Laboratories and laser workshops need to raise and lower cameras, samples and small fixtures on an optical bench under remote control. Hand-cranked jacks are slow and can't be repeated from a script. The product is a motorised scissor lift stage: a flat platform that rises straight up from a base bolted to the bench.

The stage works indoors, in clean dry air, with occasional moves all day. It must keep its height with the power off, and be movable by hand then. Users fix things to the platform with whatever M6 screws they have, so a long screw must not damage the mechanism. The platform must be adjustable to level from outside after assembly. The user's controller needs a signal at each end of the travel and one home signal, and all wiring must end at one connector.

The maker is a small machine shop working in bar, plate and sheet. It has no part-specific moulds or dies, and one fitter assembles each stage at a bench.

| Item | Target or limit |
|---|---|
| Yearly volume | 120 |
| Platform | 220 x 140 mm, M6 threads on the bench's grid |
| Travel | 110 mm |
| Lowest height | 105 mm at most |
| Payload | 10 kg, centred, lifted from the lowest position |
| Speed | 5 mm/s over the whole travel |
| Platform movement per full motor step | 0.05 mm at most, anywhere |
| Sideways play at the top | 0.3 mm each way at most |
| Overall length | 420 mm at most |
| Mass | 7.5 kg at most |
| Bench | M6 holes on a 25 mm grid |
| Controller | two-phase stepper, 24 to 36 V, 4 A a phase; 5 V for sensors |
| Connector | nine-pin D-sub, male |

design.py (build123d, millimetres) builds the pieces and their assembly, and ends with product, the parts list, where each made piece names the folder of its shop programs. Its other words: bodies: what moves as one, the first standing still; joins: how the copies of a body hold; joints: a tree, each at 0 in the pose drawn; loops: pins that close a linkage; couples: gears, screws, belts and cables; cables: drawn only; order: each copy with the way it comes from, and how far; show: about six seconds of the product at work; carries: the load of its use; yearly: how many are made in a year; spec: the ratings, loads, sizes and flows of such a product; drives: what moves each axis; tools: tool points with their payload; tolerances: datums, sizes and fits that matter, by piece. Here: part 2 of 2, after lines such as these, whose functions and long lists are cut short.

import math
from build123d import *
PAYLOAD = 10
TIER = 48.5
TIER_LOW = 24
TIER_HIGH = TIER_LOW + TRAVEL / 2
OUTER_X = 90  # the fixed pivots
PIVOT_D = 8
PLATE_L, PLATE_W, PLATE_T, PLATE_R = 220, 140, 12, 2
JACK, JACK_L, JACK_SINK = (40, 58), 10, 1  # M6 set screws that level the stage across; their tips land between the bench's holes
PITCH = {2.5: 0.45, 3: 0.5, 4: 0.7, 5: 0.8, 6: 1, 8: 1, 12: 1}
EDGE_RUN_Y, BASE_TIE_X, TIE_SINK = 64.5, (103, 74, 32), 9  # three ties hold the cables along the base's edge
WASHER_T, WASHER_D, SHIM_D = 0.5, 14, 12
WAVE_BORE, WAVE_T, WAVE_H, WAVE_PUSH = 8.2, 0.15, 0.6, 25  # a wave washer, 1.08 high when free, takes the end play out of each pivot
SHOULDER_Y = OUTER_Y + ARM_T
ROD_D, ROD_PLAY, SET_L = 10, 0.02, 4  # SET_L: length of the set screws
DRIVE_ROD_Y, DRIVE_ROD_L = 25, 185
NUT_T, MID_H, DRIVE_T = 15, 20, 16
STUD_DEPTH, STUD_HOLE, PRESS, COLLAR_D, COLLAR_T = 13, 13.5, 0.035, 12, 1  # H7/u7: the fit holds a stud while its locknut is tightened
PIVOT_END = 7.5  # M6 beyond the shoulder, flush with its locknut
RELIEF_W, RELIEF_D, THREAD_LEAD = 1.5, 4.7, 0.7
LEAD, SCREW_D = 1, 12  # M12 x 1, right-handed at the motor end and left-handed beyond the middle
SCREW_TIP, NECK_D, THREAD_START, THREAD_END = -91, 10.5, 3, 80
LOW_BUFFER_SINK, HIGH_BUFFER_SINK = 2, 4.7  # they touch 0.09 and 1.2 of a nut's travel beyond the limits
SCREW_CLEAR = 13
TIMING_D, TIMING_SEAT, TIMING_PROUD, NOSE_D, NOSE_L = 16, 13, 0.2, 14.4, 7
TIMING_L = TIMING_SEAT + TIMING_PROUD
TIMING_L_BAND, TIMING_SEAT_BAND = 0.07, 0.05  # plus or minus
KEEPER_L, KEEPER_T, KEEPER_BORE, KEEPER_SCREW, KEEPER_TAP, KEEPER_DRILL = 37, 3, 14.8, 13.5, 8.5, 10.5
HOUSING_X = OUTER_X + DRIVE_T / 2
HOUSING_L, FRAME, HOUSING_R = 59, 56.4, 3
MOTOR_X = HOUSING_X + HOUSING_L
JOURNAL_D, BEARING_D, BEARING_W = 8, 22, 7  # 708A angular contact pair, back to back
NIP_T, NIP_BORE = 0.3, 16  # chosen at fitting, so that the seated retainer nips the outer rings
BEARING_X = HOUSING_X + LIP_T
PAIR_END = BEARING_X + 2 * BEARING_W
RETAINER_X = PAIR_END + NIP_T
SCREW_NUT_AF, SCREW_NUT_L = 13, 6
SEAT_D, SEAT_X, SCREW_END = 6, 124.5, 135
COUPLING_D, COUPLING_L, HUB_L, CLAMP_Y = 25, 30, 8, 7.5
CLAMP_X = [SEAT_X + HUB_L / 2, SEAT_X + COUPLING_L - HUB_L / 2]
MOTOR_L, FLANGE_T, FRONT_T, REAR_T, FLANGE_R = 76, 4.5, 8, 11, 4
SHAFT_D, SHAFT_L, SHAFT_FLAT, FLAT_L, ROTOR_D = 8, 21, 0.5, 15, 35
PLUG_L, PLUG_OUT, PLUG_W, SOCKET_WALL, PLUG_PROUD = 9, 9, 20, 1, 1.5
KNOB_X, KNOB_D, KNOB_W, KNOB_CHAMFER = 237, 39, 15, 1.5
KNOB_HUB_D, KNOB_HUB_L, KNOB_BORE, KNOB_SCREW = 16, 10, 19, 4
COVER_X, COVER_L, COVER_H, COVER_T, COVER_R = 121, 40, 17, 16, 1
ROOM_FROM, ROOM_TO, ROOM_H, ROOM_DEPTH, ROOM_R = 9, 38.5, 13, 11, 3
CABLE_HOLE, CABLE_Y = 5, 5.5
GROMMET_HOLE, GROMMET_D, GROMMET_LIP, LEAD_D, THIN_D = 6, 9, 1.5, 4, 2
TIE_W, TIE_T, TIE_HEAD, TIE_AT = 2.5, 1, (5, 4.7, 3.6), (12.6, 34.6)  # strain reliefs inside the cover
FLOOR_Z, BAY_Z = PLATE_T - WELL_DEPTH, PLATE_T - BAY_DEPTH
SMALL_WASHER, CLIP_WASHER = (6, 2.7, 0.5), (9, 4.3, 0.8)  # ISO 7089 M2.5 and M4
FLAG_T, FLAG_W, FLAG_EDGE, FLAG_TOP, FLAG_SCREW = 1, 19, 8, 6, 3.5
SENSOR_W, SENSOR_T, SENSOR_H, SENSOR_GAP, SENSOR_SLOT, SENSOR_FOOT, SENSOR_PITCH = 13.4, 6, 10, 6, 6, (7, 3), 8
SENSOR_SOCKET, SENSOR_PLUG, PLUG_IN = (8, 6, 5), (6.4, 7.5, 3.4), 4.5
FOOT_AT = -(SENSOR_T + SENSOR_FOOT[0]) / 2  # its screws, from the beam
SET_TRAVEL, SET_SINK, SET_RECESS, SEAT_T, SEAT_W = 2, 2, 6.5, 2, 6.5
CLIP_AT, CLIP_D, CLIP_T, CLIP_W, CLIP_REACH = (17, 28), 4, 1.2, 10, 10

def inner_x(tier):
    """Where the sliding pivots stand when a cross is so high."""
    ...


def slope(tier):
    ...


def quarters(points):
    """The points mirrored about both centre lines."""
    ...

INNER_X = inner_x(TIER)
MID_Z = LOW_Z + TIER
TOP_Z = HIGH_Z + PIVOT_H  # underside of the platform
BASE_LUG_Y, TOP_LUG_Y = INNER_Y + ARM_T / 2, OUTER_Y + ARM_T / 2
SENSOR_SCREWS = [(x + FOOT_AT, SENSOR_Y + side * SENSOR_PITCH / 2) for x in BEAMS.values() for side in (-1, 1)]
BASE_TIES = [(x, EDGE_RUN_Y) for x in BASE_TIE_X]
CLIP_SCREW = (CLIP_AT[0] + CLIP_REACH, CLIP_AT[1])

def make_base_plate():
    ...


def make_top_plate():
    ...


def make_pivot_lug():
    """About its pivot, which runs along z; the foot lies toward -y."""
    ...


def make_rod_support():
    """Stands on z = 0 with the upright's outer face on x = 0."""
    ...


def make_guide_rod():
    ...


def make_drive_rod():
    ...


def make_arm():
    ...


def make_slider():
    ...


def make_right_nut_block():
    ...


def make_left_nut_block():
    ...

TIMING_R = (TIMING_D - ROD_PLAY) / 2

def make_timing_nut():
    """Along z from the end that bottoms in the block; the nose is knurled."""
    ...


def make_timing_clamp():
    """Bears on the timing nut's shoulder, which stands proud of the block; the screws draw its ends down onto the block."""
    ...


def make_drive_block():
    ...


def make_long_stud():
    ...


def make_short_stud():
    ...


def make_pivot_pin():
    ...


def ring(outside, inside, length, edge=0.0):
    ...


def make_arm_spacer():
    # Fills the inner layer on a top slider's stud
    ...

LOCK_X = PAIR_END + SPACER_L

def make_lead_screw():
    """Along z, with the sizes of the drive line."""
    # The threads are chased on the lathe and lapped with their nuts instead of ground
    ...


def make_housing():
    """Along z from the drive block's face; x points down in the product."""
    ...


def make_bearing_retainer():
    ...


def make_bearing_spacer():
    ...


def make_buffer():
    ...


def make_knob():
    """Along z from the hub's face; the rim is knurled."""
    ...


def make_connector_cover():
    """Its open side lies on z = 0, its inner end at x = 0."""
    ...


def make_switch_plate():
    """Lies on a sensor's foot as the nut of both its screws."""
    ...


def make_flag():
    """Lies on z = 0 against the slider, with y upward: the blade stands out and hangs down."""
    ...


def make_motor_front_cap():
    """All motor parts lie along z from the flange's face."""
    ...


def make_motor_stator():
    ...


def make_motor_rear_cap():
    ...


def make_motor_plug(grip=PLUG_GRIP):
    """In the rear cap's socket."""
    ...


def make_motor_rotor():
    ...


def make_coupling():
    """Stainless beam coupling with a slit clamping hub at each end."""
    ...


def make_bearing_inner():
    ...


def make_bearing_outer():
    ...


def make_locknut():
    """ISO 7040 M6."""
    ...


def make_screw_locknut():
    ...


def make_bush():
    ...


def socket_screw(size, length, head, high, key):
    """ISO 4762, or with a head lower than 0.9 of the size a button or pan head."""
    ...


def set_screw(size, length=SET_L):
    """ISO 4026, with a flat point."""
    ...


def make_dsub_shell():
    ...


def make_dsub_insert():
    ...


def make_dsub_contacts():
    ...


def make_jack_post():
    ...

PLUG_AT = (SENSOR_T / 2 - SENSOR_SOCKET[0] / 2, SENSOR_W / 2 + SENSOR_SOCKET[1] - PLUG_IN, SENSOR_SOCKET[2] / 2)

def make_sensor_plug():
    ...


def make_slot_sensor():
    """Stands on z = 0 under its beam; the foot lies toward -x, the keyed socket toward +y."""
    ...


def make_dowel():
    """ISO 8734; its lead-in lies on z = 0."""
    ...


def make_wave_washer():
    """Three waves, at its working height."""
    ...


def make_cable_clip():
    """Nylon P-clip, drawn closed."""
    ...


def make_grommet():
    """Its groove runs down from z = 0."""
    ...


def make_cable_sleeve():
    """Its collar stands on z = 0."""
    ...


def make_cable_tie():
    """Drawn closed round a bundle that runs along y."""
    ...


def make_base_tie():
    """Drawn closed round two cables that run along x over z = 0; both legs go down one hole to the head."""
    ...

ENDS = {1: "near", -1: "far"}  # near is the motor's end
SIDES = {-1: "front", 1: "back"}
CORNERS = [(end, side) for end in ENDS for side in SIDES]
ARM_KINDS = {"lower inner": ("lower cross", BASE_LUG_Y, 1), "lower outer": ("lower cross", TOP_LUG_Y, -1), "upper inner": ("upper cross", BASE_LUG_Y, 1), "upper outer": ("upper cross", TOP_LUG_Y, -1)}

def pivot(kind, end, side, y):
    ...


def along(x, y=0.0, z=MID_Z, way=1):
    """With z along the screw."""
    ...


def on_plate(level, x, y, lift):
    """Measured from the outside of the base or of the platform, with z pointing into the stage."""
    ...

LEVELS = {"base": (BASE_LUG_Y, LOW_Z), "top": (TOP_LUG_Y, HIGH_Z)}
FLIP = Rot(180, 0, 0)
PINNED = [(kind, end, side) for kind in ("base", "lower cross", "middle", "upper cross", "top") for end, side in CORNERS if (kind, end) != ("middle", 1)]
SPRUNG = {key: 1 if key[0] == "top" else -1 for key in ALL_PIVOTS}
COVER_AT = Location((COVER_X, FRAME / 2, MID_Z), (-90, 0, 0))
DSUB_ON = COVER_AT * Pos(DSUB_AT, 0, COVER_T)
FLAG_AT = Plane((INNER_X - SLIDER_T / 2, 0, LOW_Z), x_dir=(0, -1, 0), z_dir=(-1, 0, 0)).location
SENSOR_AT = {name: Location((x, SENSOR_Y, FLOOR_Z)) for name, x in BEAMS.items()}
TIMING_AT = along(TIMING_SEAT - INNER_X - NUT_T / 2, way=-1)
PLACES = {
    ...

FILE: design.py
    "Switch plate": {(name,): place * Pos(FOOT_AT, 0, SENSOR_FOOT[1]) for name, place in SENSOR_AT.items()},
    "Small washer": {(x, y): Location((x, y, SET_SINK)) * FLIP for x, y in SENSOR_SCREWS},
    "Sensor screw": {(x, y): Location((x, y, SET_SINK - SMALL_WASHER[2])) * FLIP for x, y in SENSOR_SCREWS},
    "Base tie": {(x,): Location((x, y, PLATE_T)) for x, y in BASE_TIES},
    "Jack screw": {(x, y): Location((x, y, PLATE_T - JACK_SINK)) for x, y in quarters([JACK])},
    "Flag screw": {(k,): FLAG_AT * Pos(k * FLAG_SCREW, 0, FLAG_T) for k in (-1, 1)},
}


def placed(piece, shape):
    return [place * shape for place in PLACES[piece].values()]


def copies(piece, *key):
    """Names of the piece's copies whose key starts so; None matches anything."""
    return [f"{piece}-{n}" for n, own in enumerate(PLACES[piece], 1) if len(own) >= len(key) and all(a is None or a == b for a, b in zip(key, own))]


def one(piece, *key):
    return copies(piece, *key)[0]


if __name__ == "__main__":
    assembly = Compound(children=[
        on_plate("base", 0, 0, 0) * make_base_plate(),  # Base plate-1
        on_plate("top", 0, 0, 0) * make_top_plate(),  # Top plate-1
        *placed("Pivot lug", make_pivot_lug()),  # Pivot lug
        *placed("Lug dowel", make_dowel()),  # Lug dowel
        *placed("Lug screw", socket_screw(4, 8, 7, 4, 3)),  # Lug screw
        *placed("Rod support", make_rod_support()),  # Rod support
        *placed("Support screw", socket_screw(5, 10, 8.5, 5, 4)),  # Support screw
        *placed("Guide rod", make_guide_rod()),  # Guide rod
        *placed("Drive rod", make_drive_rod()),  # Drive rod
        *placed("Set screw", set_screw(4)),  # Set screw
        *placed("Jack screw", set_screw(6, JACK_L)),  # Jack screw
        *placed("Slider", make_slider()),  # Slider
        *placed("Bush", make_bush()),  # Bush
        *placed("Short stud", make_short_stud()),  # Short stud
        *placed("Long stud", make_long_stud()),  # Long stud
        *placed("Arm spacer", make_arm_spacer()),  # Arm spacer
        *placed("Pivot pin", make_pivot_pin()),  # Pivot pin
        *placed("Thrust washer", ring(WASHER_D, PIVOT_D, WASHER_T)),  # Thrust washer
        *placed("Spring shim", ring(WASHER_D, PIVOT_D, WASHER_T)),  # Spring shim
        *placed("Wave washer", make_wave_washer()),  # Wave washer
        *placed("Shim", ring(SHIM_D, 6, WASHER_T)),  # Shim
        *placed("Locknut", make_locknut()),  # Locknut
        *placed("Arm", make_arm()),  # Arm
        along(OUTER_X) * make_drive_block(),  # Drive block-1
        along(INNER_X) * make_right_nut_block(),  # Right nut block-1
        along(-INNER_X) * make_left_nut_block(),  # Left nut block-1
        TIMING_AT * make_timing_nut(),  # Timing nut-1
        TIMING_AT * Pos(0, 0, TIMING_L) * make_timing_clamp(),  # Timing clamp-1
        *placed("Timing screw", socket_screw(4, 10, 7, 4, 3)),  # Timing screw
        *placed("Buffer", make_buffer()),  # Buffer
        along(0) * make_lead_screw(),  # Lead screw-1
        along(HOUSING_X) * make_housing(),  # Housing-1
        *placed("Block screw", socket_screw(4, 30, 7, 4, 3)),  # Block screw
        *placed("Bearing inner ring", make_bearing_inner()),  # Bearing inner ring
        *placed("Bearing outer ring", make_bearing_outer()),  # Bearing outer ring
        along(RETAINER_X) * make_bearing_retainer(),  # Bearing retainer-1
        along(PAIR_END) * ring(BEARING_D, NIP_BORE, NIP_T),  # Bearing shim-1
        along(PAIR_END) * make_bearing_spacer(),  # Bearing spacer-1
        along(LOCK_X) * make_screw_locknut(),  # Screw locknut-1
        along(SEAT_X) * make_coupling(),  # Coupling-1
        *placed("Clamp screw", socket_screw(3, 10, 5.5, 3, 2.5)),  # Clamp screw
        along(MOTOR_X) * make_motor_front_cap(),  # Motor front cap-1
        along(MOTOR_X) * make_motor_stator(),  # Motor stator-1
        along(MOTOR_X) * make_motor_rear_cap(),  # Motor rear cap-1
        along(MOTOR_X) * make_motor_plug(),  # Motor plug-1
        along(MOTOR_X) * make_motor_rotor(),  # Motor rotor-1
        *placed("Motor screw", socket_screw(4, 12, 7, 4, 3)),  # Motor screw
        along(KNOB_X) * make_knob(),  # Knob-1
        Location((KNOB_X + KNOB_SCREW, SHAFT_FLAT - SHAFT_D / 2 - SET_L, MID_Z), (90, 0, 0)) * set_screw(3),  # Knob screw-1
        COVER_AT * make_connector_cover(),  # Connector cover-1
        *placed("Cover screw", socket_screw(2.5, 20, 4.5, 2.5, 2)),  # Cover screw
        DSUB_ON * make_dsub_shell(),  # Connector shell-1
        DSUB_ON * make_dsub_insert(),  # Connector insert-1
        DSUB_ON * make_dsub_contacts(),  # Connector contacts-1
        *placed("Jack post", make_jack_post()),  # Jack post
        along(COVER_X + COVER_L, FRAME / 2 + CABLE_Y) * make_grommet(),  # Grommet-1
        along(COVER_X + ROOM_FROM, FRAME / 2 + CABLE_Y) * make_cable_sleeve(),  # Cable sleeve-1
        *placed("Cable tie", make_cable_tie()),  # Cable tie
        *placed("Switch plate", make_switch_plate()),  # Switch plate
        *placed("Limit switch", make_slot_sensor()),  # Limit switch
        SENSOR_AT["home"] * make_slot_sensor(),  # Home sensor-1
        *placed("Sensor plug", make_sensor_plug()),  # Sensor plug
        FLAG_AT * make_flag(),  # Flag-1
        *placed("Flag screw", socket_screw(3, 5, 5.7, 1.65, 2)),  # Flag screw
        *placed("Small washer", ring(*SMALL_WASHER)),  # Small washer
        *placed("Sensor screw", socket_screw(2.5, 8, 4.7, 1.4, 1.5)),  # Sensor screw
        *placed("Base tie", make_base_tie()),  # Base tie
        Location((*CLIP_AT, BAY_Z)) * make_cable_clip(),  # Cable clip-1
        Location((*CLIP_SCREW, BAY_Z + 2 * CLIP_T)) * ring(*CLIP_WASHER),  # Clip washer-1
        Location((*CLIP_SCREW, BAY_Z + 2 * CLIP_T + CLIP_WASHER[2])) * socket_screw(4, 8, 7.6, 2.2, 2.5),  # Clip screw-1
    ])


# ---------------------------------------------------------------- how it moves
X, Y, Z = [1, 0, 0], [0, 1, 0], [0, 0, 1]
NUT_BLOCK = {1: "Right nut block-1", -1: "Left nut block-1"}
MOTOR_CASE = ["Motor front cap-1", "Motor stator-1", "Motor rear cap-1"]
CONNECTOR = ["Connector shell-1", "Connector insert-1", "Connector contacts-1"]
PIVOT_PIECES = ("Pivot pin", "Short stud", "Long stud", "Arm spacer", "Thrust washer", "Spring shim", "Wave washer", "Shim", "Locknut")
LIFT = [2 * (tier - TIER) for tier in (TIER_LOW, TIER_HIGH)]
STROKE = [inner_x(tier) - INNER_X for tier in (TIER_LOW, TIER_HIGH)]
SWING = [slope(tier) - slope(TIER) for tier in (TIER_LOW, TIER_HIGH)]


def hardware(*key):
    """Pin or stud, washers and nuts of the pivots with that key."""
    return [name for piece in PIVOT_PIECES for name in copies(piece, *key)]


def arm(kind, end, side):
    return f"{ENDS[end]} {SIDES[side]} {kind} arm"


def fixed_to(level):
    return [name for piece in ("Pivot lug", "Lug dowel", "Lug screw", "Rod support", "Support screw", "Guide rod", "Set screw") for name in copies(piece, level)] + hardware(level)


bodies = {
    "base": ["Base plate-1", *copies("Jack screw"), *fixed_to("base")],
    "platform": ["Top plate-1", *fixed_to("top")],
    "carriage": ["Drive block-1", "Housing-1", "Bearing retainer-1", "Bearing shim-1", "Connector cover-1", "Grommet-1", "Cable sleeve-1", "Motor plug-1", *MOTOR_CASE, *CONNECTOR, one("Buffer", "high"), *hardware("middle", 1), *copies("Set screw", "middle"),
                 *[name for piece in ("Drive rod", "Block screw", "Bearing outer ring", "Motor screw", "Cover screw", "Jack post", "Cable tie") for name in copies(piece)]],
    "screw": ["Lead screw-1", "Bearing spacer-1", "Screw locknut-1", "Coupling-1", "Motor rotor-1", "Knob-1", *copies("Bearing inner ring"), *copies("Clamp screw"), "Knob screw-1"],
}
joints = [{"name": "lift", "type": "slide", "on": "base", "moves": "platform", "at": [0, 0, TOP_Z], "axis": Z, "range": LIFT},
          {"name": "screw", "type": "hinge", "on": "carriage", "moves": "screw", "at": [BEARING_X + BEARING_W, 0, MID_Z], "axis": [-1, 0, 0]}]
loops = []
for end, stack in ENDS.items():
    bodies[f"{stack} nut"] = [NUT_BLOCK[end], *hardware("nut", end)]
    joints.append({"name": f"{stack} nut", "type": "slide", "on": "carriage", "moves": f"{stack} nut", "at": [end * INNER_X, 0, MID_Z], "axis": [end, 0, 0], "range": STROKE})
    for level, carrier in (("base", "base"), ("top", "platform")):
        name = f"{stack} {level} slider"
        bodies[name] = [one("Slider", level, end), *copies("Bush", level, end), *hardware(f"{level} slider", end)]
        joints.append({"name": name, "type": "slide", "on": carrier, "moves": name, "at": [end * INNER_X, 0, LEVELS[level][1]], "axis": [end, 0, 0], "range": STROKE})
    for side in SIDES:
        links = {kind: arm(kind, end, side) for kind in ARM_KINDS}
        for kind, (cross, y, lean) in ARM_KINDS.items():
            bodies[links[kind]] = copies("Arm", kind, end, side) + (hardware(cross, end, side) if lean > 0 else [])
        middle = "carriage" if end > 0 else links["lower inner"]
        if end < 0:
            bodies[middle] += hardware("middle", end, side)
        for kind, carrier, at in (("lower outer", "base", "base"), ("lower inner", f"{stack} base slider", "base slider"), ("upper inner", f"{stack} nut", "nut"), ("upper outer", middle, "middle")):
            cross, y, lean = ARM_KINDS[kind]
            twice = 2 if carrier == links["lower inner"] else 1
            joints.append({"name": links[kind], "type": "hinge", "on": carrier, "moves": links[kind], "at": pivot(at, end, side, y), "axis": [0, -end * lean, 0], "range": [twice * a for a in SWING]})
        closing = [("lower inner", links["lower outer"], "lower cross"), ("upper inner", links["upper outer"], "upper cross"), ("lower outer", f"{stack} nut", "nut"), ("upper outer", f"{stack} top slider", "top slider")]
        if (end, side) == (1, -1):
            joints.append({"name": "carriage", "type": "hinge", "on": links["lower inner"], "moves": "carriage", "at": pivot("middle", end, side, BASE_LUG_Y), "axis": Y, "range": SWING})
        elif end > 0:
            closing += [("lower inner", "carriage", "middle")]
        closing += [("upper inner", "platform", "top")]
        loops += [{"between": [links[kind], other], "at": pivot(at, end, side, ARM_KINDS[kind][1]), "axis": Y} for kind, other, at in closing]
bodies["near base slider"] += ["Flag-1", *copies("Flag screw")]
bodies["near nut"] += copies("Buffer", "low")
bodies["far nut"] += ["Timing nut-1", "Timing clamp-1", *copies("Timing screw")]


def from_the_base(joints):
    """The joints in order from the base outward."""
    done, reached = [], {"base"}
    while len(done) < len(joints):
        done += [joint for joint in joints if joint["on"] in reached and joint not in done]
        reached |= {joint["moves"] for joint in done}
    return done


# ---------------------------------------------------------------- how it goes together
def put(names, way=None, travel=0):
    step = {"put": [names] if isinstance(names, str) else list(names)}
    return step | {"from": way, "travel": travel} if way else step


def back(way):
    return [-v for v in way]


def from_both_sides(piece, kinds, travel):
    seat = (1,) if piece in ("Shim", "Locknut") else ()
    return [put([name for kind in kinds for name in copies(piece, kind, None, side, *seat)], [0, side, 0], travel) for side in SIDES]


def pin_group(kind, end, side):
    """A pin made up as a bolt: held by its journal, it takes one locknut as its head, and then its spring."""
    way = SPRUNG[kind, end, side]
    head, tip = [0, side * way, 0], [0, -side * way, 0]
    return {"group": f"{ENDS[end]} {SIDES[side]} {kind} pin", "steps": [
        put(copies("Pivot pin", kind, end, side)), *[put(copies(piece, kind, end, side, way), head, 9) for piece in ("Shim", "Locknut")],
        *[put(copies(piece, kind, end, side), tip, 30) for piece in ("Wave washer", "Spring shim")]]}


def pin_in(kind, end, side):
    return put(f"@{ENDS[end]} {SIDES[side]} {kind} pin", [0, side * SPRUNG[kind, end, side], 0], 30)


def sprung(kind, end):
    """Wave washer and shim onto both ends of a cross block."""
    return [put(copies(piece, kind, end, side), [0, side, 0], 30) for piece in ("Wave washer", "Spring shim") for side in SIDES]


def inner_arm(kind, end, side):
    """An inner arm with its pins, pushed through from inside, and their thrust washers."""
    pins = [ARM_KINDS[kind][0]] + ["middle"] * (kind == "lower inner" and end < 0)
    return {"group": arm(kind, end, side), "steps": [put(copies("Arm", kind, end, side)), *[pin_in(pin, end, side) for pin in pins],
                                                     put([one("Thrust washer", pin, end, side) for pin in pins], [0, side, 0], 20)]}


def closed(kinds):
    """Shims and locknuts from outside; a flat jaw holds each pin's head."""
    return from_both_sides("Shim", kinds, 9) + from_both_sides("Locknut", kinds, 9)


def guide(level):
    """Two sliders on two rods between their supports, and four lugs with their dowels."""
    inward = Z if level == "base" else back(Z)
    steps = [{"group": f"{level} lug {n}", "steps": [put(copies("Pivot lug", level, *corner)), put(copies("Lug dowel", level, *corner), back(inward), 10)]} for n, corner in enumerate(CORNERS, 1)]
    for end, stack in ENDS.items():
        kind, flag = f"{level} slider", [put("Flag-1", back(X), 10), put(copies("Flag screw"), back(X), 10)] if (level, end) == ("base", 1) else []
        studs = [put(copies("Short stud" if level == "base" else "Long stud", kind, end, side), [0, side, 0], 15) for side in SIDES]
        steps.append({"group": f"{stack} {kind}", "steps": [put(copies("Slider", level, end)), put(copies("Bush", level, end), X, 20), *studs, *sprung(kind, end), *flag]})
    return steps + [{"group": f"{level} guide", "steps": [
        put(copies("Rod support", level, 1)), put(copies("Guide rod", level), back(X), 20), put(copies("Set screw", level, 1), inward, 10),
        put(f"@near {level} slider", back(X), 130), put(f"@far {level} slider", back(X), 80),
        put(copies("Rod support", level, -1), back(X), 20), put(copies("Set screw", level, -1), inward, 10)]}]


def lugs_in(level):
    inward = Z if level == "base" else back(Z)
    return [*[put(f"@{level} lug {n}", inward, 15) for n in range(1, len(CORNERS) + 1)], put(copies("Lug screw", level), back(inward), 15)]


# Threads, rods and pivots are greased, and the grease keeps the washers on their journals. Locknuts seat on their shoulders with 2 N m;
# the one that is a pin's head takes 4 N m and a strong threadlocker. Set screws and the screws of coupling, motor and drive block take a medium one.
# A support's set screws are nipped again once it stands against its pocket's wall.
# Cover, connector, cables and plugs are one harness, soldered, crimped and tested on the bench. It is plugged in and tied to the bare base, and
# its cover lies beside the base until the drive stands; nothing is soldered on the stage.
# Gauge blocks on the base hold the drive at its height until the lower crosses are closed, and then the platform until the upper ones are.
# Last, the platform is levelled lengthwise at the timing nut, and the sensors are set from below to trip at the ends of the travel.
# The jack screws take no threadlocker: they level the stage across once it stands on its bench.
order = [
    *guide("base"), *guide("top"), *[pin_group(*key) for key in PINNED],
    {"group": "platform", "steps": [put("Top plate-1"), *lugs_in("top"), put("@top guide", back(Z), 30), put(copies("Support screw", "top"), Z, 20)]},
    {"group": "near nut", "steps": [put(NUT_BLOCK[1]), put(copies("Buffer", "low"), back(X), 10), *sprung("nut", 1)]},
    {"group": "far nut", "steps": [put(NUT_BLOCK[-1]), put("Timing nut-1", back(X), 20), put("Timing clamp-1", back(X), 10), put(copies("Timing screw"), back(X), 15), *sprung("nut", -1)]},
    {"group": "screw", "steps": [put("Lead screw-1"), put("@near nut", X, 130), put("@far nut", back(X), 80)]},
    {"group": "drive block", "steps": [put("Drive block-1"), put(copies("Buffer", "high"), back(X), 10), *sprung("middle", 1)]},
    {"group": "cover", "steps": [put("Connector cover-1"), put("Cable sleeve-1") | {"path": [[10, 0, 0], [0, -15, 0]]}, put(CONNECTOR, Y, 15), put(copies("Jack post"), Y, 10), put("Grommet-1", X, 10),
                                 put(copies("Cable tie"), back(Y), 15)]},
    {"group": "drive", "steps": [
        put("Housing-1"), *[put(copies("Bearing inner ring", k) + copies("Bearing outer ring", k), X, 60) for k in range(2)],
        put("Bearing shim-1", X, 50), put("Bearing retainer-1", X, 50), put("@drive block", back(X), 10), put(copies("Block screw"), X, 75),
        put("@screw", back(X), 65), put("Bearing spacer-1", X, 50), put("Screw locknut-1", X, 45),
        put(copies("Drive rod"), back(X), 140), put(copies("Set screw", "middle"), Z, 10),
        put("Coupling-1", X, 40), put(MOTOR_CASE + ["Motor rotor-1"], X, 30), put(copies("Motor screw"), X, 85), put(copies("Clamp screw"), back(Z), 35),
        put("Knob-1", X, 25), put("Knob screw-1", back(Y), 10)]},
    *[inner_arm(kind, *corner) for kind in ("lower inner", "upper inner") for corner in CORNERS],
    put("Base plate-1"), put(copies("Jack screw"), Z, 15),
    put([*copies("Limit switch"), "Home sensor-1"], Z, 15), put(copies("Switch plate"), Z, 15), put(copies("Small washer"), back(Z), 15), put(copies("Sensor screw"), back(Z), 15),
    put(copies("Sensor plug"), Y, 6), put("Cable clip-1", Z, 15), put("Clip washer-1", Z, 15), put("Clip screw-1", Z, 15), put(copies("Base tie")) | {"in_place": "tied"},
    *lugs_in("base"), *[pin_in("base", *corner) for corner in CORNERS], *from_both_sides("Thrust washer", ["base"], 20),
    put("@base guide", Z, 30), put(copies("Support screw", "base"), back(Z), 20),
    put("@" + arm("lower inner", 1, -1), back(Y), 40), put("@drive", Y, 35), put("@" + arm("lower inner", 1, 1), Y, 40),
    *[put("@" + arm("lower inner", -1, side), [0, side, 0], 40) for side in SIDES], *closed(["base slider"]),
    *[put("@" + arm("upper inner", end, side), [0, side, 0], 40) for end, side in CORNERS],
    *[put(copies("Thrust washer", "nut", None, side) + copies("Thrust washer", "middle", 1, side), [0, side, 0], 20) for side in SIDES],
    *from_both_sides("Arm", ["lower outer"], 20), *closed(["base", "lower cross", "nut"]),
    put("@platform", Z, 40),
    # At each top pivot the thrust washer is slid in from the end, and the pin is screwed from outside into its inner nut, which a flat jaw holds
    *[put(copies(piece, "top", end, None, *seat), [end, 0, 0], 30) for piece, seat in (("Thrust washer", ()), ("Shim", (-1,)), ("Locknut", (-1,))) for end in ENDS],
    *[pin_in("top", *corner) for corner in CORNERS],
    *from_both_sides("Arm spacer", [None], 35), *from_both_sides("Arm", ["upper outer"], 20), *closed(["middle", "upper cross", "top slider"]),
    put("@cover", Y, 10), put(copies("Cover screw"), Y, 25), put("Motor plug-1", back(X), 10),
]


def thread(size, start, end, male=False):
    return {"male": male, "d": size, "pitch": PITCH[size], "from": start, "to": end}


def made(folder, material="aluminium 6061-T6", finish="black anodised", **more):
    return {"folder": folder, "material": material, "finish": finish, **more}


def bought(name, finish, **more):
    return {"bought": name, "finish": finish, **more}


MOTOR = "NEMA 23 stepper motor 56 x 76, double D shaft 8, 2.3 N m, 4 A"
BEARING = "angular contact ball bearing 708A, 8 x 22 x 7, P5, matched for preload"
SENSOR = "optical slot sensor, L type, 6 mm gap, 10 high, keyed 3-way socket, 5 V 15 mA, NPN, on in light"
DSUB = "D-sub connector DE-9 male, solder cups, 5 A"
BLACK, ZINC = "blackened steel", "zinc steel"
THRUST_WASHER = bought("shim ring 8 x 14 x 0.5, steel, DIN 988", "steel", material="steel strip, cold rolled", grams=0.41)
CABLE_TIE = bought("miniature nylon cable tie, 2.5 wide, black, cut flush", "black plastic", material="pa66", grams=0.3)
TRUNNIONS = [thread(6, [0, side * (SHOULDER_Y + RELIEF_W), 0], [0, side * (SHOULDER_Y + PIVOT_END), 0], True) for side in SIDES]
SEAT_FLOOR_R = (TIMING_D + SCREW_CLEAR) / 4  # middle of the ring on which the timing nut bottoms
RUN_TORQUE, STALL_TORQUE = 1.7, 1.9  # N m that the motor gives while stepping: at the 46 rpm of the bottom, and at a crawl
THREAD_MU, SHIM_MU, PIVOT_LOSS = 0.15, 0.12, 0.05


def lift_force(torque, tier=TIER_LOW):
    """Newtons at the platform, less the drag of the wave washers. It is least at the bottom, and 12 times that at the top, which the trunnions bear."""
    radius, span = (SCREW_D - 0.65 * LEAD) / 2, OUTER_X - inner_x(tier)
    thrust = 1000 * torque / radius / math.tan(math.atan(LEAD / (2 * math.pi * radius)) + math.atan(THREAD_MU / math.cos(math.radians(30))))
    turning = 4 * 12 / (2 * span)  # radians in all pivots for one mm of lift
    return round(thrust * (1 - PIVOT_LOSS) * tier / (2 * span) - turning * WAVE_PUSH * SHIM_MU * (PIVOT_D + WASHER_D) / 2)


# Supply: an outside controller feeds the DE-9 with extra-low voltage and holds the fuse; its emergency stop cuts the driver.
#   Pins 6-9: windings A and B, 24 to 36 V chopped to 4 A a phase, through the grey lead (4 x 0.5 mm2) to the motor's plug.
#     The controller lowers the current as the platform rises, where less torque lifts the same load.
#   Pin 1: 5 V, 45 mA; pin 5: common; both are spliced to the two thin cables inside the harness.
#   Pin 4: home input; through the three-core home cable to the home sensor's plug.
#   Pins 2, 3: low and high limit inputs, open when the beam is cut or a wire breaks; through the four-core limit cable, which forks to both plugs.
def run(body, *points):
    return [[body, list(point)] for point in points]


def into_plug(name):
    """The last stretch of a lead, straight into the back of a sensor's plug."""
    x, y, z = (SENSOR_AT[name] * Pos(PLUG_AT)).position
    return [(x, y + SENSOR_PLUG[1] + 3, z), (x, y + SENSOR_PLUG[1], z)]


def base_cable(k):
    """From the connector, round the loop and through the three ties to the clip; k = -1 or 1 tells the two apart."""
    # The loop is 130 long for a span of 48 to 95, and hangs outside the arms between the cover and the first tie; its points are listed on the two
    s, lying = k * THIN_D / 2, PLATE_T + THIN_D / 2
    ties = [[(x + d, EDGE_RUN_Y - s, lying + TIE_T) for d in (TIE_W / 2, -TIE_W / 2)] for x in BASE_TIE_X]
    return (run("carriage", (141, 35.4, MID_Z + 1.4 * k), (135, CABLE_AT, MID_Z + s), (130, CABLE_AT, MID_Z + s), (COVER_X, CABLE_AT, MID_Z + s), (113, 39, MID_Z + s), (109, 52, MID_Z - 1 + s), (108, 68, MID_Z - 2 + s))
            + run("base", (112, 81, 66 + s), (121 + s, 87, 60 + s), (127 + s, 87, 48), (127 + s, 81 - s, 34), (121 + s / 2, 72 - s, 21), (112, 66 - s, 15), *ties[0], (OUTER_X, EDGE_RUN_Y - s, lying + 0.1), *ties[1],
                  (53, EDGE_RUN_Y - s, lying + 0.1), *ties[2], (23 + s / 2, 63 - s, 13.6), (CLIP_AT[0] + 1 + s, 57 - s / 3, 12.4), (CLIP_AT[0] + s, 50, 9.6),
                  *[(CLIP_AT[0] + s * 0.92, CLIP_AT[1] + way * CLIP_W / 2, CLIP_Z) for way in (1, -1)]))


def core(colour, *points, body="base", d=THIN_D):
    return {"d": d, "finish": f"{colour} plastic", "through": run(body, *points)}


CABLE_AT, CLIP_Z = FRAME / 2 + CABLE_Y, BAY_Z + CLIP_T + CLIP_D / 2
PLUG_X, PLUG_Y = MOTOR_X + MOTOR_L - PLUG_L - PLUG_PROUD, (FRAME + PLUG_OUT) / 2
FORK = (CLIP_AT[0] + 1.5, 19, CLIP_Z)
cables = [
    {"d": LEAD_D, "finish": "dark grey plastic", "through": run("carriage", (213, CABLE_AT, MID_Z - 3), (203, CABLE_AT, MID_Z + 1), (191, CABLE_AT, MID_Z + 4.5), (178, CABLE_AT, MID_Z + 4),
                                                       (166, CABLE_AT, MID_Z), (160, CABLE_AT, MID_Z), (154, CABLE_AT, MID_Z), (150, 34.2, MID_Z))},
    {"d": THIN_D, "finish": "black rubber", "through": base_cable(-1) + run("base", (14, 17, 7.5), *into_plug("home"))},
    {"d": THIN_D, "finish": "black rubber", "through": base_cable(1) + run("base", FORK)},
    core("black", FORK, (15, 14.5, 10), (8, 16, 9.5), (0, 16, 7), *into_plug("low")),
    core("black", FORK, (24, 14.5, 7.5), (38, 16, 5), (52, 16, 5.5), *into_plug("high")),
    *[core(colour, (213, CABLE_AT, MID_Z - 3), (218, CABLE_AT, MID_Z - 2 + z / 2), (PLUG_X, PLUG_Y, MID_Z + z), body="carriage", d=1.4)
      for colour, z in (("red", 6), ("black", 2), ("red", -2), ("yellow", -6))],
]

product = {
    "name": "Motorized scissor lift stage",
    "yearly": 120,
    "pieces": {
        "Base plate": made("base_plate"),
        "Top plate": made("top_plate"),
        "Pivot lug": made("pivot_lug"),
        "Rod support": made("rod_support"),
        "Slider": made("slider"),
        "Drive block": made("drive_block", "free-cutting steel 11SMnPb30", BLACK, threads=TRUNNIONS),
        "Arm": made("arm"),
        "Housing": made("housing"),
        "Knob": made("knob"),
        "Connector cover": made("connector_cover"),
        "Right nut block": made("right_nut_block", "brass C360", "brass", threads=[thread(SCREW_D, [0, 0, LOW_BUFFER_SINK - NUT_T / 2], [0, 0, NUT_T / 2]), *TRUNNIONS]),
        "Left nut block": made("left_nut_block", "brass C360", "brass", threads=TRUNNIONS),
        "Timing nut": made("timing_nut", "brass C360", "brass", threads=[thread(SCREW_D, [0, 0, 0], [0, 0, TIMING_L + NOSE_L])]),
        "Timing clamp": made("timing_clamp", "stainless steel 304", "stainless steel"),
        "Pivot pin": made("pivot_pin", "brass C360", "brass"),
        "Long stud": made("long_stud", "steel C45", BLACK),
        "Short stud": made("short_stud", "steel C45", BLACK),
        "Guide rod": made("guide_rod", "hardened shaft steel", "ground steel"),
        "Drive rod": made("drive_rod", "hardened shaft steel", "ground steel"),
        "Lead screw": made("lead_screw", "alloy steel 42CrMo4", "steel", threads=[thread(SCREW_D, [0, 0, SCREW_TIP], [0, 0, -THREAD_START], True), thread(SCREW_D, [0, 0, THREAD_START], [0, 0, THREAD_END], True),
                                                                               thread(JOURNAL_D, [0, 0, LOCK_X - RELIEF_W], [0, 0, SEAT_X], True)]),
        "Arm spacer": made("arm_spacer", "acetal (POM)", "black plastic"),
        "Bearing retainer": made("bearing_retainer", "free-cutting steel 11SMnPb30", BLACK),
        "Bearing spacer": made("bearing_spacer", "free-cutting steel 11SMnPb30", BLACK),
        "Buffer": made("buffer", "TPU", "black plastic"),  # 60 Shore D
        "Switch plate": made("switch_plate", "stainless steel 304", "stainless steel"),
        "Flag": made("flag", "stainless steel 304", "stainless steel"),
        "Lug screw": bought("ISO4762 M4x8", BLACK),
        "Support screw": bought("ISO4762 M5x10", BLACK),
        "Timing screw": bought("ISO4762 M4x10", BLACK),
        "Lug dowel": bought("hardened dowel pin 3 m6 x 8, steel, ISO 8734", "ground steel", material="hardened steel, 60 HRC", grams=0.44),
        "Block screw": bought("ISO4762 M4x30", BLACK),
        "Motor screw": bought("ISO4762 M4x12", BLACK),
        "Clamp screw": bought("ISO4762 M3x10", BLACK),
        "Cover screw": bought("ISO4762 M2.5x20", BLACK),
        "Flag screw": bought("ISO7380 M3x5", BLACK),
        "Sensor screw": bought("ISO7380 M2.5x8", BLACK),
        "Small washer": bought("ISO7089 M2.5", ZINC),
        "Clip screw": bought("ISO7380 M4x8", BLACK),
        "Clip washer": bought("ISO7089 M4", ZINC),
        "Knob screw": bought("ISO4026 M3x4", BLACK),
        "Set screw": bought("ISO4026 M4x4", BLACK),
        "Jack screw": bought("ISO4026 M6x10", BLACK),
        "Locknut": bought("ISO7040 M6", ZINC),
        "Shim": bought("shim ring 6 x 12 x 0.5, steel, DIN 988", "steel", material="steel strip, cold rolled", grams=0.33),
        "Thrust washer": THRUST_WASHER,
        "Spring shim": THRUST_WASHER,
        "Wave washer": bought("wave spring washer 8 x 14 x 0.15, for 8 mm shaft, 25 N", "bright steel", material="spring steel", grams=0.119, flexible=True),
        "Bush": bought("wrapped composite bush 10 x 12 x 15", "tin-plated steel", material="mild steel strip with sintered bronze and PTFE lining", grams=3.89),
        "Bearing shim": bought("shim ring 16 x 22 x 0.3, steel, DIN 988", "steel", material="steel strip, cold rolled", grams=0.42),
        "Bearing inner ring": bought(BEARING, "steel", material="bearing steel 100Cr6", grams=3),
        "Bearing outer ring": bought(BEARING, "steel", material="bearing steel 100Cr6", grams=9),
        "Screw locknut": bought("self-locking bearing nut M8 x 1, 13 across flats", BLACK, material="steel", grams=4.5, threads=[thread(JOURNAL_D, [0, 0, 0], [0, 0, SCREW_NUT_L])]),
        "Coupling": bought("clamping beam coupling 25 x 30, bores 6 and 8, stainless, 4 N m", "stainless steel", material="stainless steel 303", grams=88,
                           threads=[thread(3, [-0.5, CLAMP_Y, x - SEAT_X], [-9, CLAMP_Y, x - SEAT_X]) for x in CLAMP_X]),
        "Motor front cap": bought(MOTOR, "aluminium", material="die-cast aluminium", grams=65),
        "Motor stator": bought(MOTOR, "black paint", material="laminated steel", grams=620),
        "Motor rear cap": bought(MOTOR, "aluminium", material="die-cast aluminium", grams=70),
        "Motor plug": bought("keyed crimp plug, 4-way, 3.96 pitch, 7 A, friction lock", "white plastic", material="PA6", grams=1),
        "Motor rotor": bought(MOTOR, "ground steel", material="steel", grams=300),
        "Connector shell": bought(DSUB, "nickel", material="steel", grams=3),
        "Connector insert": bought(DSUB, "#1e9be0 plastic", material="PBT-GF30 V0", grams=1.5),

        "Connector contacts": bought(DSUB, "gold", material="brass", grams=1),
        "Jack post": bought("D-sub jack post 4-40 x 5, M3 x 6 stud", "brass", material="brass", grams=0.9, threads=[thread(3, [0, 0, 0], [0, 0, -6], True)]),
        "Limit switch": bought(SENSOR, "black plastic", material="PC", grams=2),
        "Home sensor": bought(SENSOR, "black plastic", material="PC", grams=2),
        "Sensor plug": bought("keyed crimp plug, 3-way, 1.5 pitch, 1 A, friction lock", "white plastic", material="PA6", grams=0.2),
        "Cable clip": bought("nylon P-clip 4 mm, 10 wide, M4, black", "black plastic", material="pa6", grams=0.55, flexible=True),
        "Grommet": bought("rubber grommet for a 6 mm hole, 6 x 4, 1.5 mm panel", "black rubber", material="rubber", grams=0.23, flexible=True),
        "Cable sleeve": bought("rubber cable bush with collar, bore 4, for a 5 mm hole, 10 long", "black rubber", material="rubber CR", grams=0.1),
        "Cable tie": CABLE_TIE,
        "Base tie": CABLE_TIE,
    },
    "bodies": bodies,
    "joins": [
        # A wrapped bush is sold oversize and closes in its bore; it is drawn as fitted
        *[[one("Bush", level, end, side), one("Slider", level, end), "press"] for level in LEVELS for end, side in CORNERS],
        *[[one("Short stud", None, end, side), one("Slider", "base", end), "press"] for end, side in CORNERS],
        *[[one("Long stud", "top slider", end, side), one("Slider", "top", end), "press"] for end, side in CORNERS],
        *[[dowel, lug, "press"] for dowel, lug in zip(copies("Lug dowel"), copies("Pivot lug"))],
        [one("Buffer", "low"), NUT_BLOCK[1], "press"], [one("Buffer", "high"), "Drive block-1", "press"],
        *[[plug, sensor, "press"] for plug, sensor in zip(copies("Sensor plug"), ("Limit switch-1", "Home sensor-1", "Limit switch-2"))], ["Motor plug-1", "Motor rear cap-1", "press"],
        ["Coupling-1", "Lead screw-1", "clamp"], ["Coupling-1", "Motor rotor-1", "clamp"], ["Cable sleeve-1", "Connector cover-1", "press"],
    ],
    "tolerances": {name: {"features": [{"at": [(PIVOT_D + PRESS) / 2, 0, -STUD_DEPTH / 2], "size": "js7"}]} for name in ("Long stud", "Short stud")}
    # The timing nut's length to its shoulder and the depth of its seat, which leave the shoulder proud for the clamp
    | {"Timing nut": {"datums": [[0, SEAT_FLOOR_R, 0], [0, TIMING_R, TIMING_L / 2]], "features": [{"at": [0, (TIMING_R + NOSE_D / 2) / 2, TIMING_L], "place": TIMING_L_BAND}]},
       "Left nut block": {"datums": [[0, SEAT_FLOOR_R, TIMING_SEAT - NUT_T / 2], [TIMING_D / 2, 0, 0], [ROD_D / 2, DRIVE_ROD_Y, 0]],
                          "features": [{"at": [0, KEEPER_L / 2, -NUT_T / 2], "place": TIMING_SEAT_BAND}]}},
    "joints": from_the_base(joints),
    "loops": loops,
    "couples": [{"follows": "screw", "drive": "near nut", "ratio": 360 / LEAD, "between": ["Lead screw-1", NUT_BLOCK[1]]},
                {"follows": "far nut", "drive": "screw", "ratio": LEAD / 360, "between": ["Timing nut-1", "Lead screw-1"], "left": True}],
    # At the bottom of the travel, where the platform moves 6.5 times as far as a nut; the payload and the stage's own moving parts ask 130 N.
    # There is no brake: the screw's lead angle of 1.6 degrees locks it.
    "drives": [{"joint": "lift", "by": ["Motor stator-1", "Motor rotor-1"], "rated": lift_force(RUN_TORQUE), "peak": lift_force(STALL_TORQUE), "speed": 5}],
    "tools": [{"on": "Top plate-1", "at": [0, 0, TOP_Z + PLATE_T], "payload_kg": PAYLOAD}],
    "carries": [{"on": ["Top plate-1"], "newtons": 9.81 * PAYLOAD}],
    "cables": cables,
    "order": order,
    "show": [{"move": {"lift": LIFT[1]}, "seconds": 2}, {"move": {"lift": LIFT[0]}, "seconds": 3}, {"move": {"lift": 0}, "seconds": 1.5}],
    "spec": {"grams": 6500, "size": [PLATE_L / 2 + KNOB_X + KNOB_HUB_L + KNOB_W, PLATE_W, TOP_Z + PLATE_T], "volts": 36,
             "loads": [{"joint": "screw", "newton_metres": STALL_TORQUE}]},
}
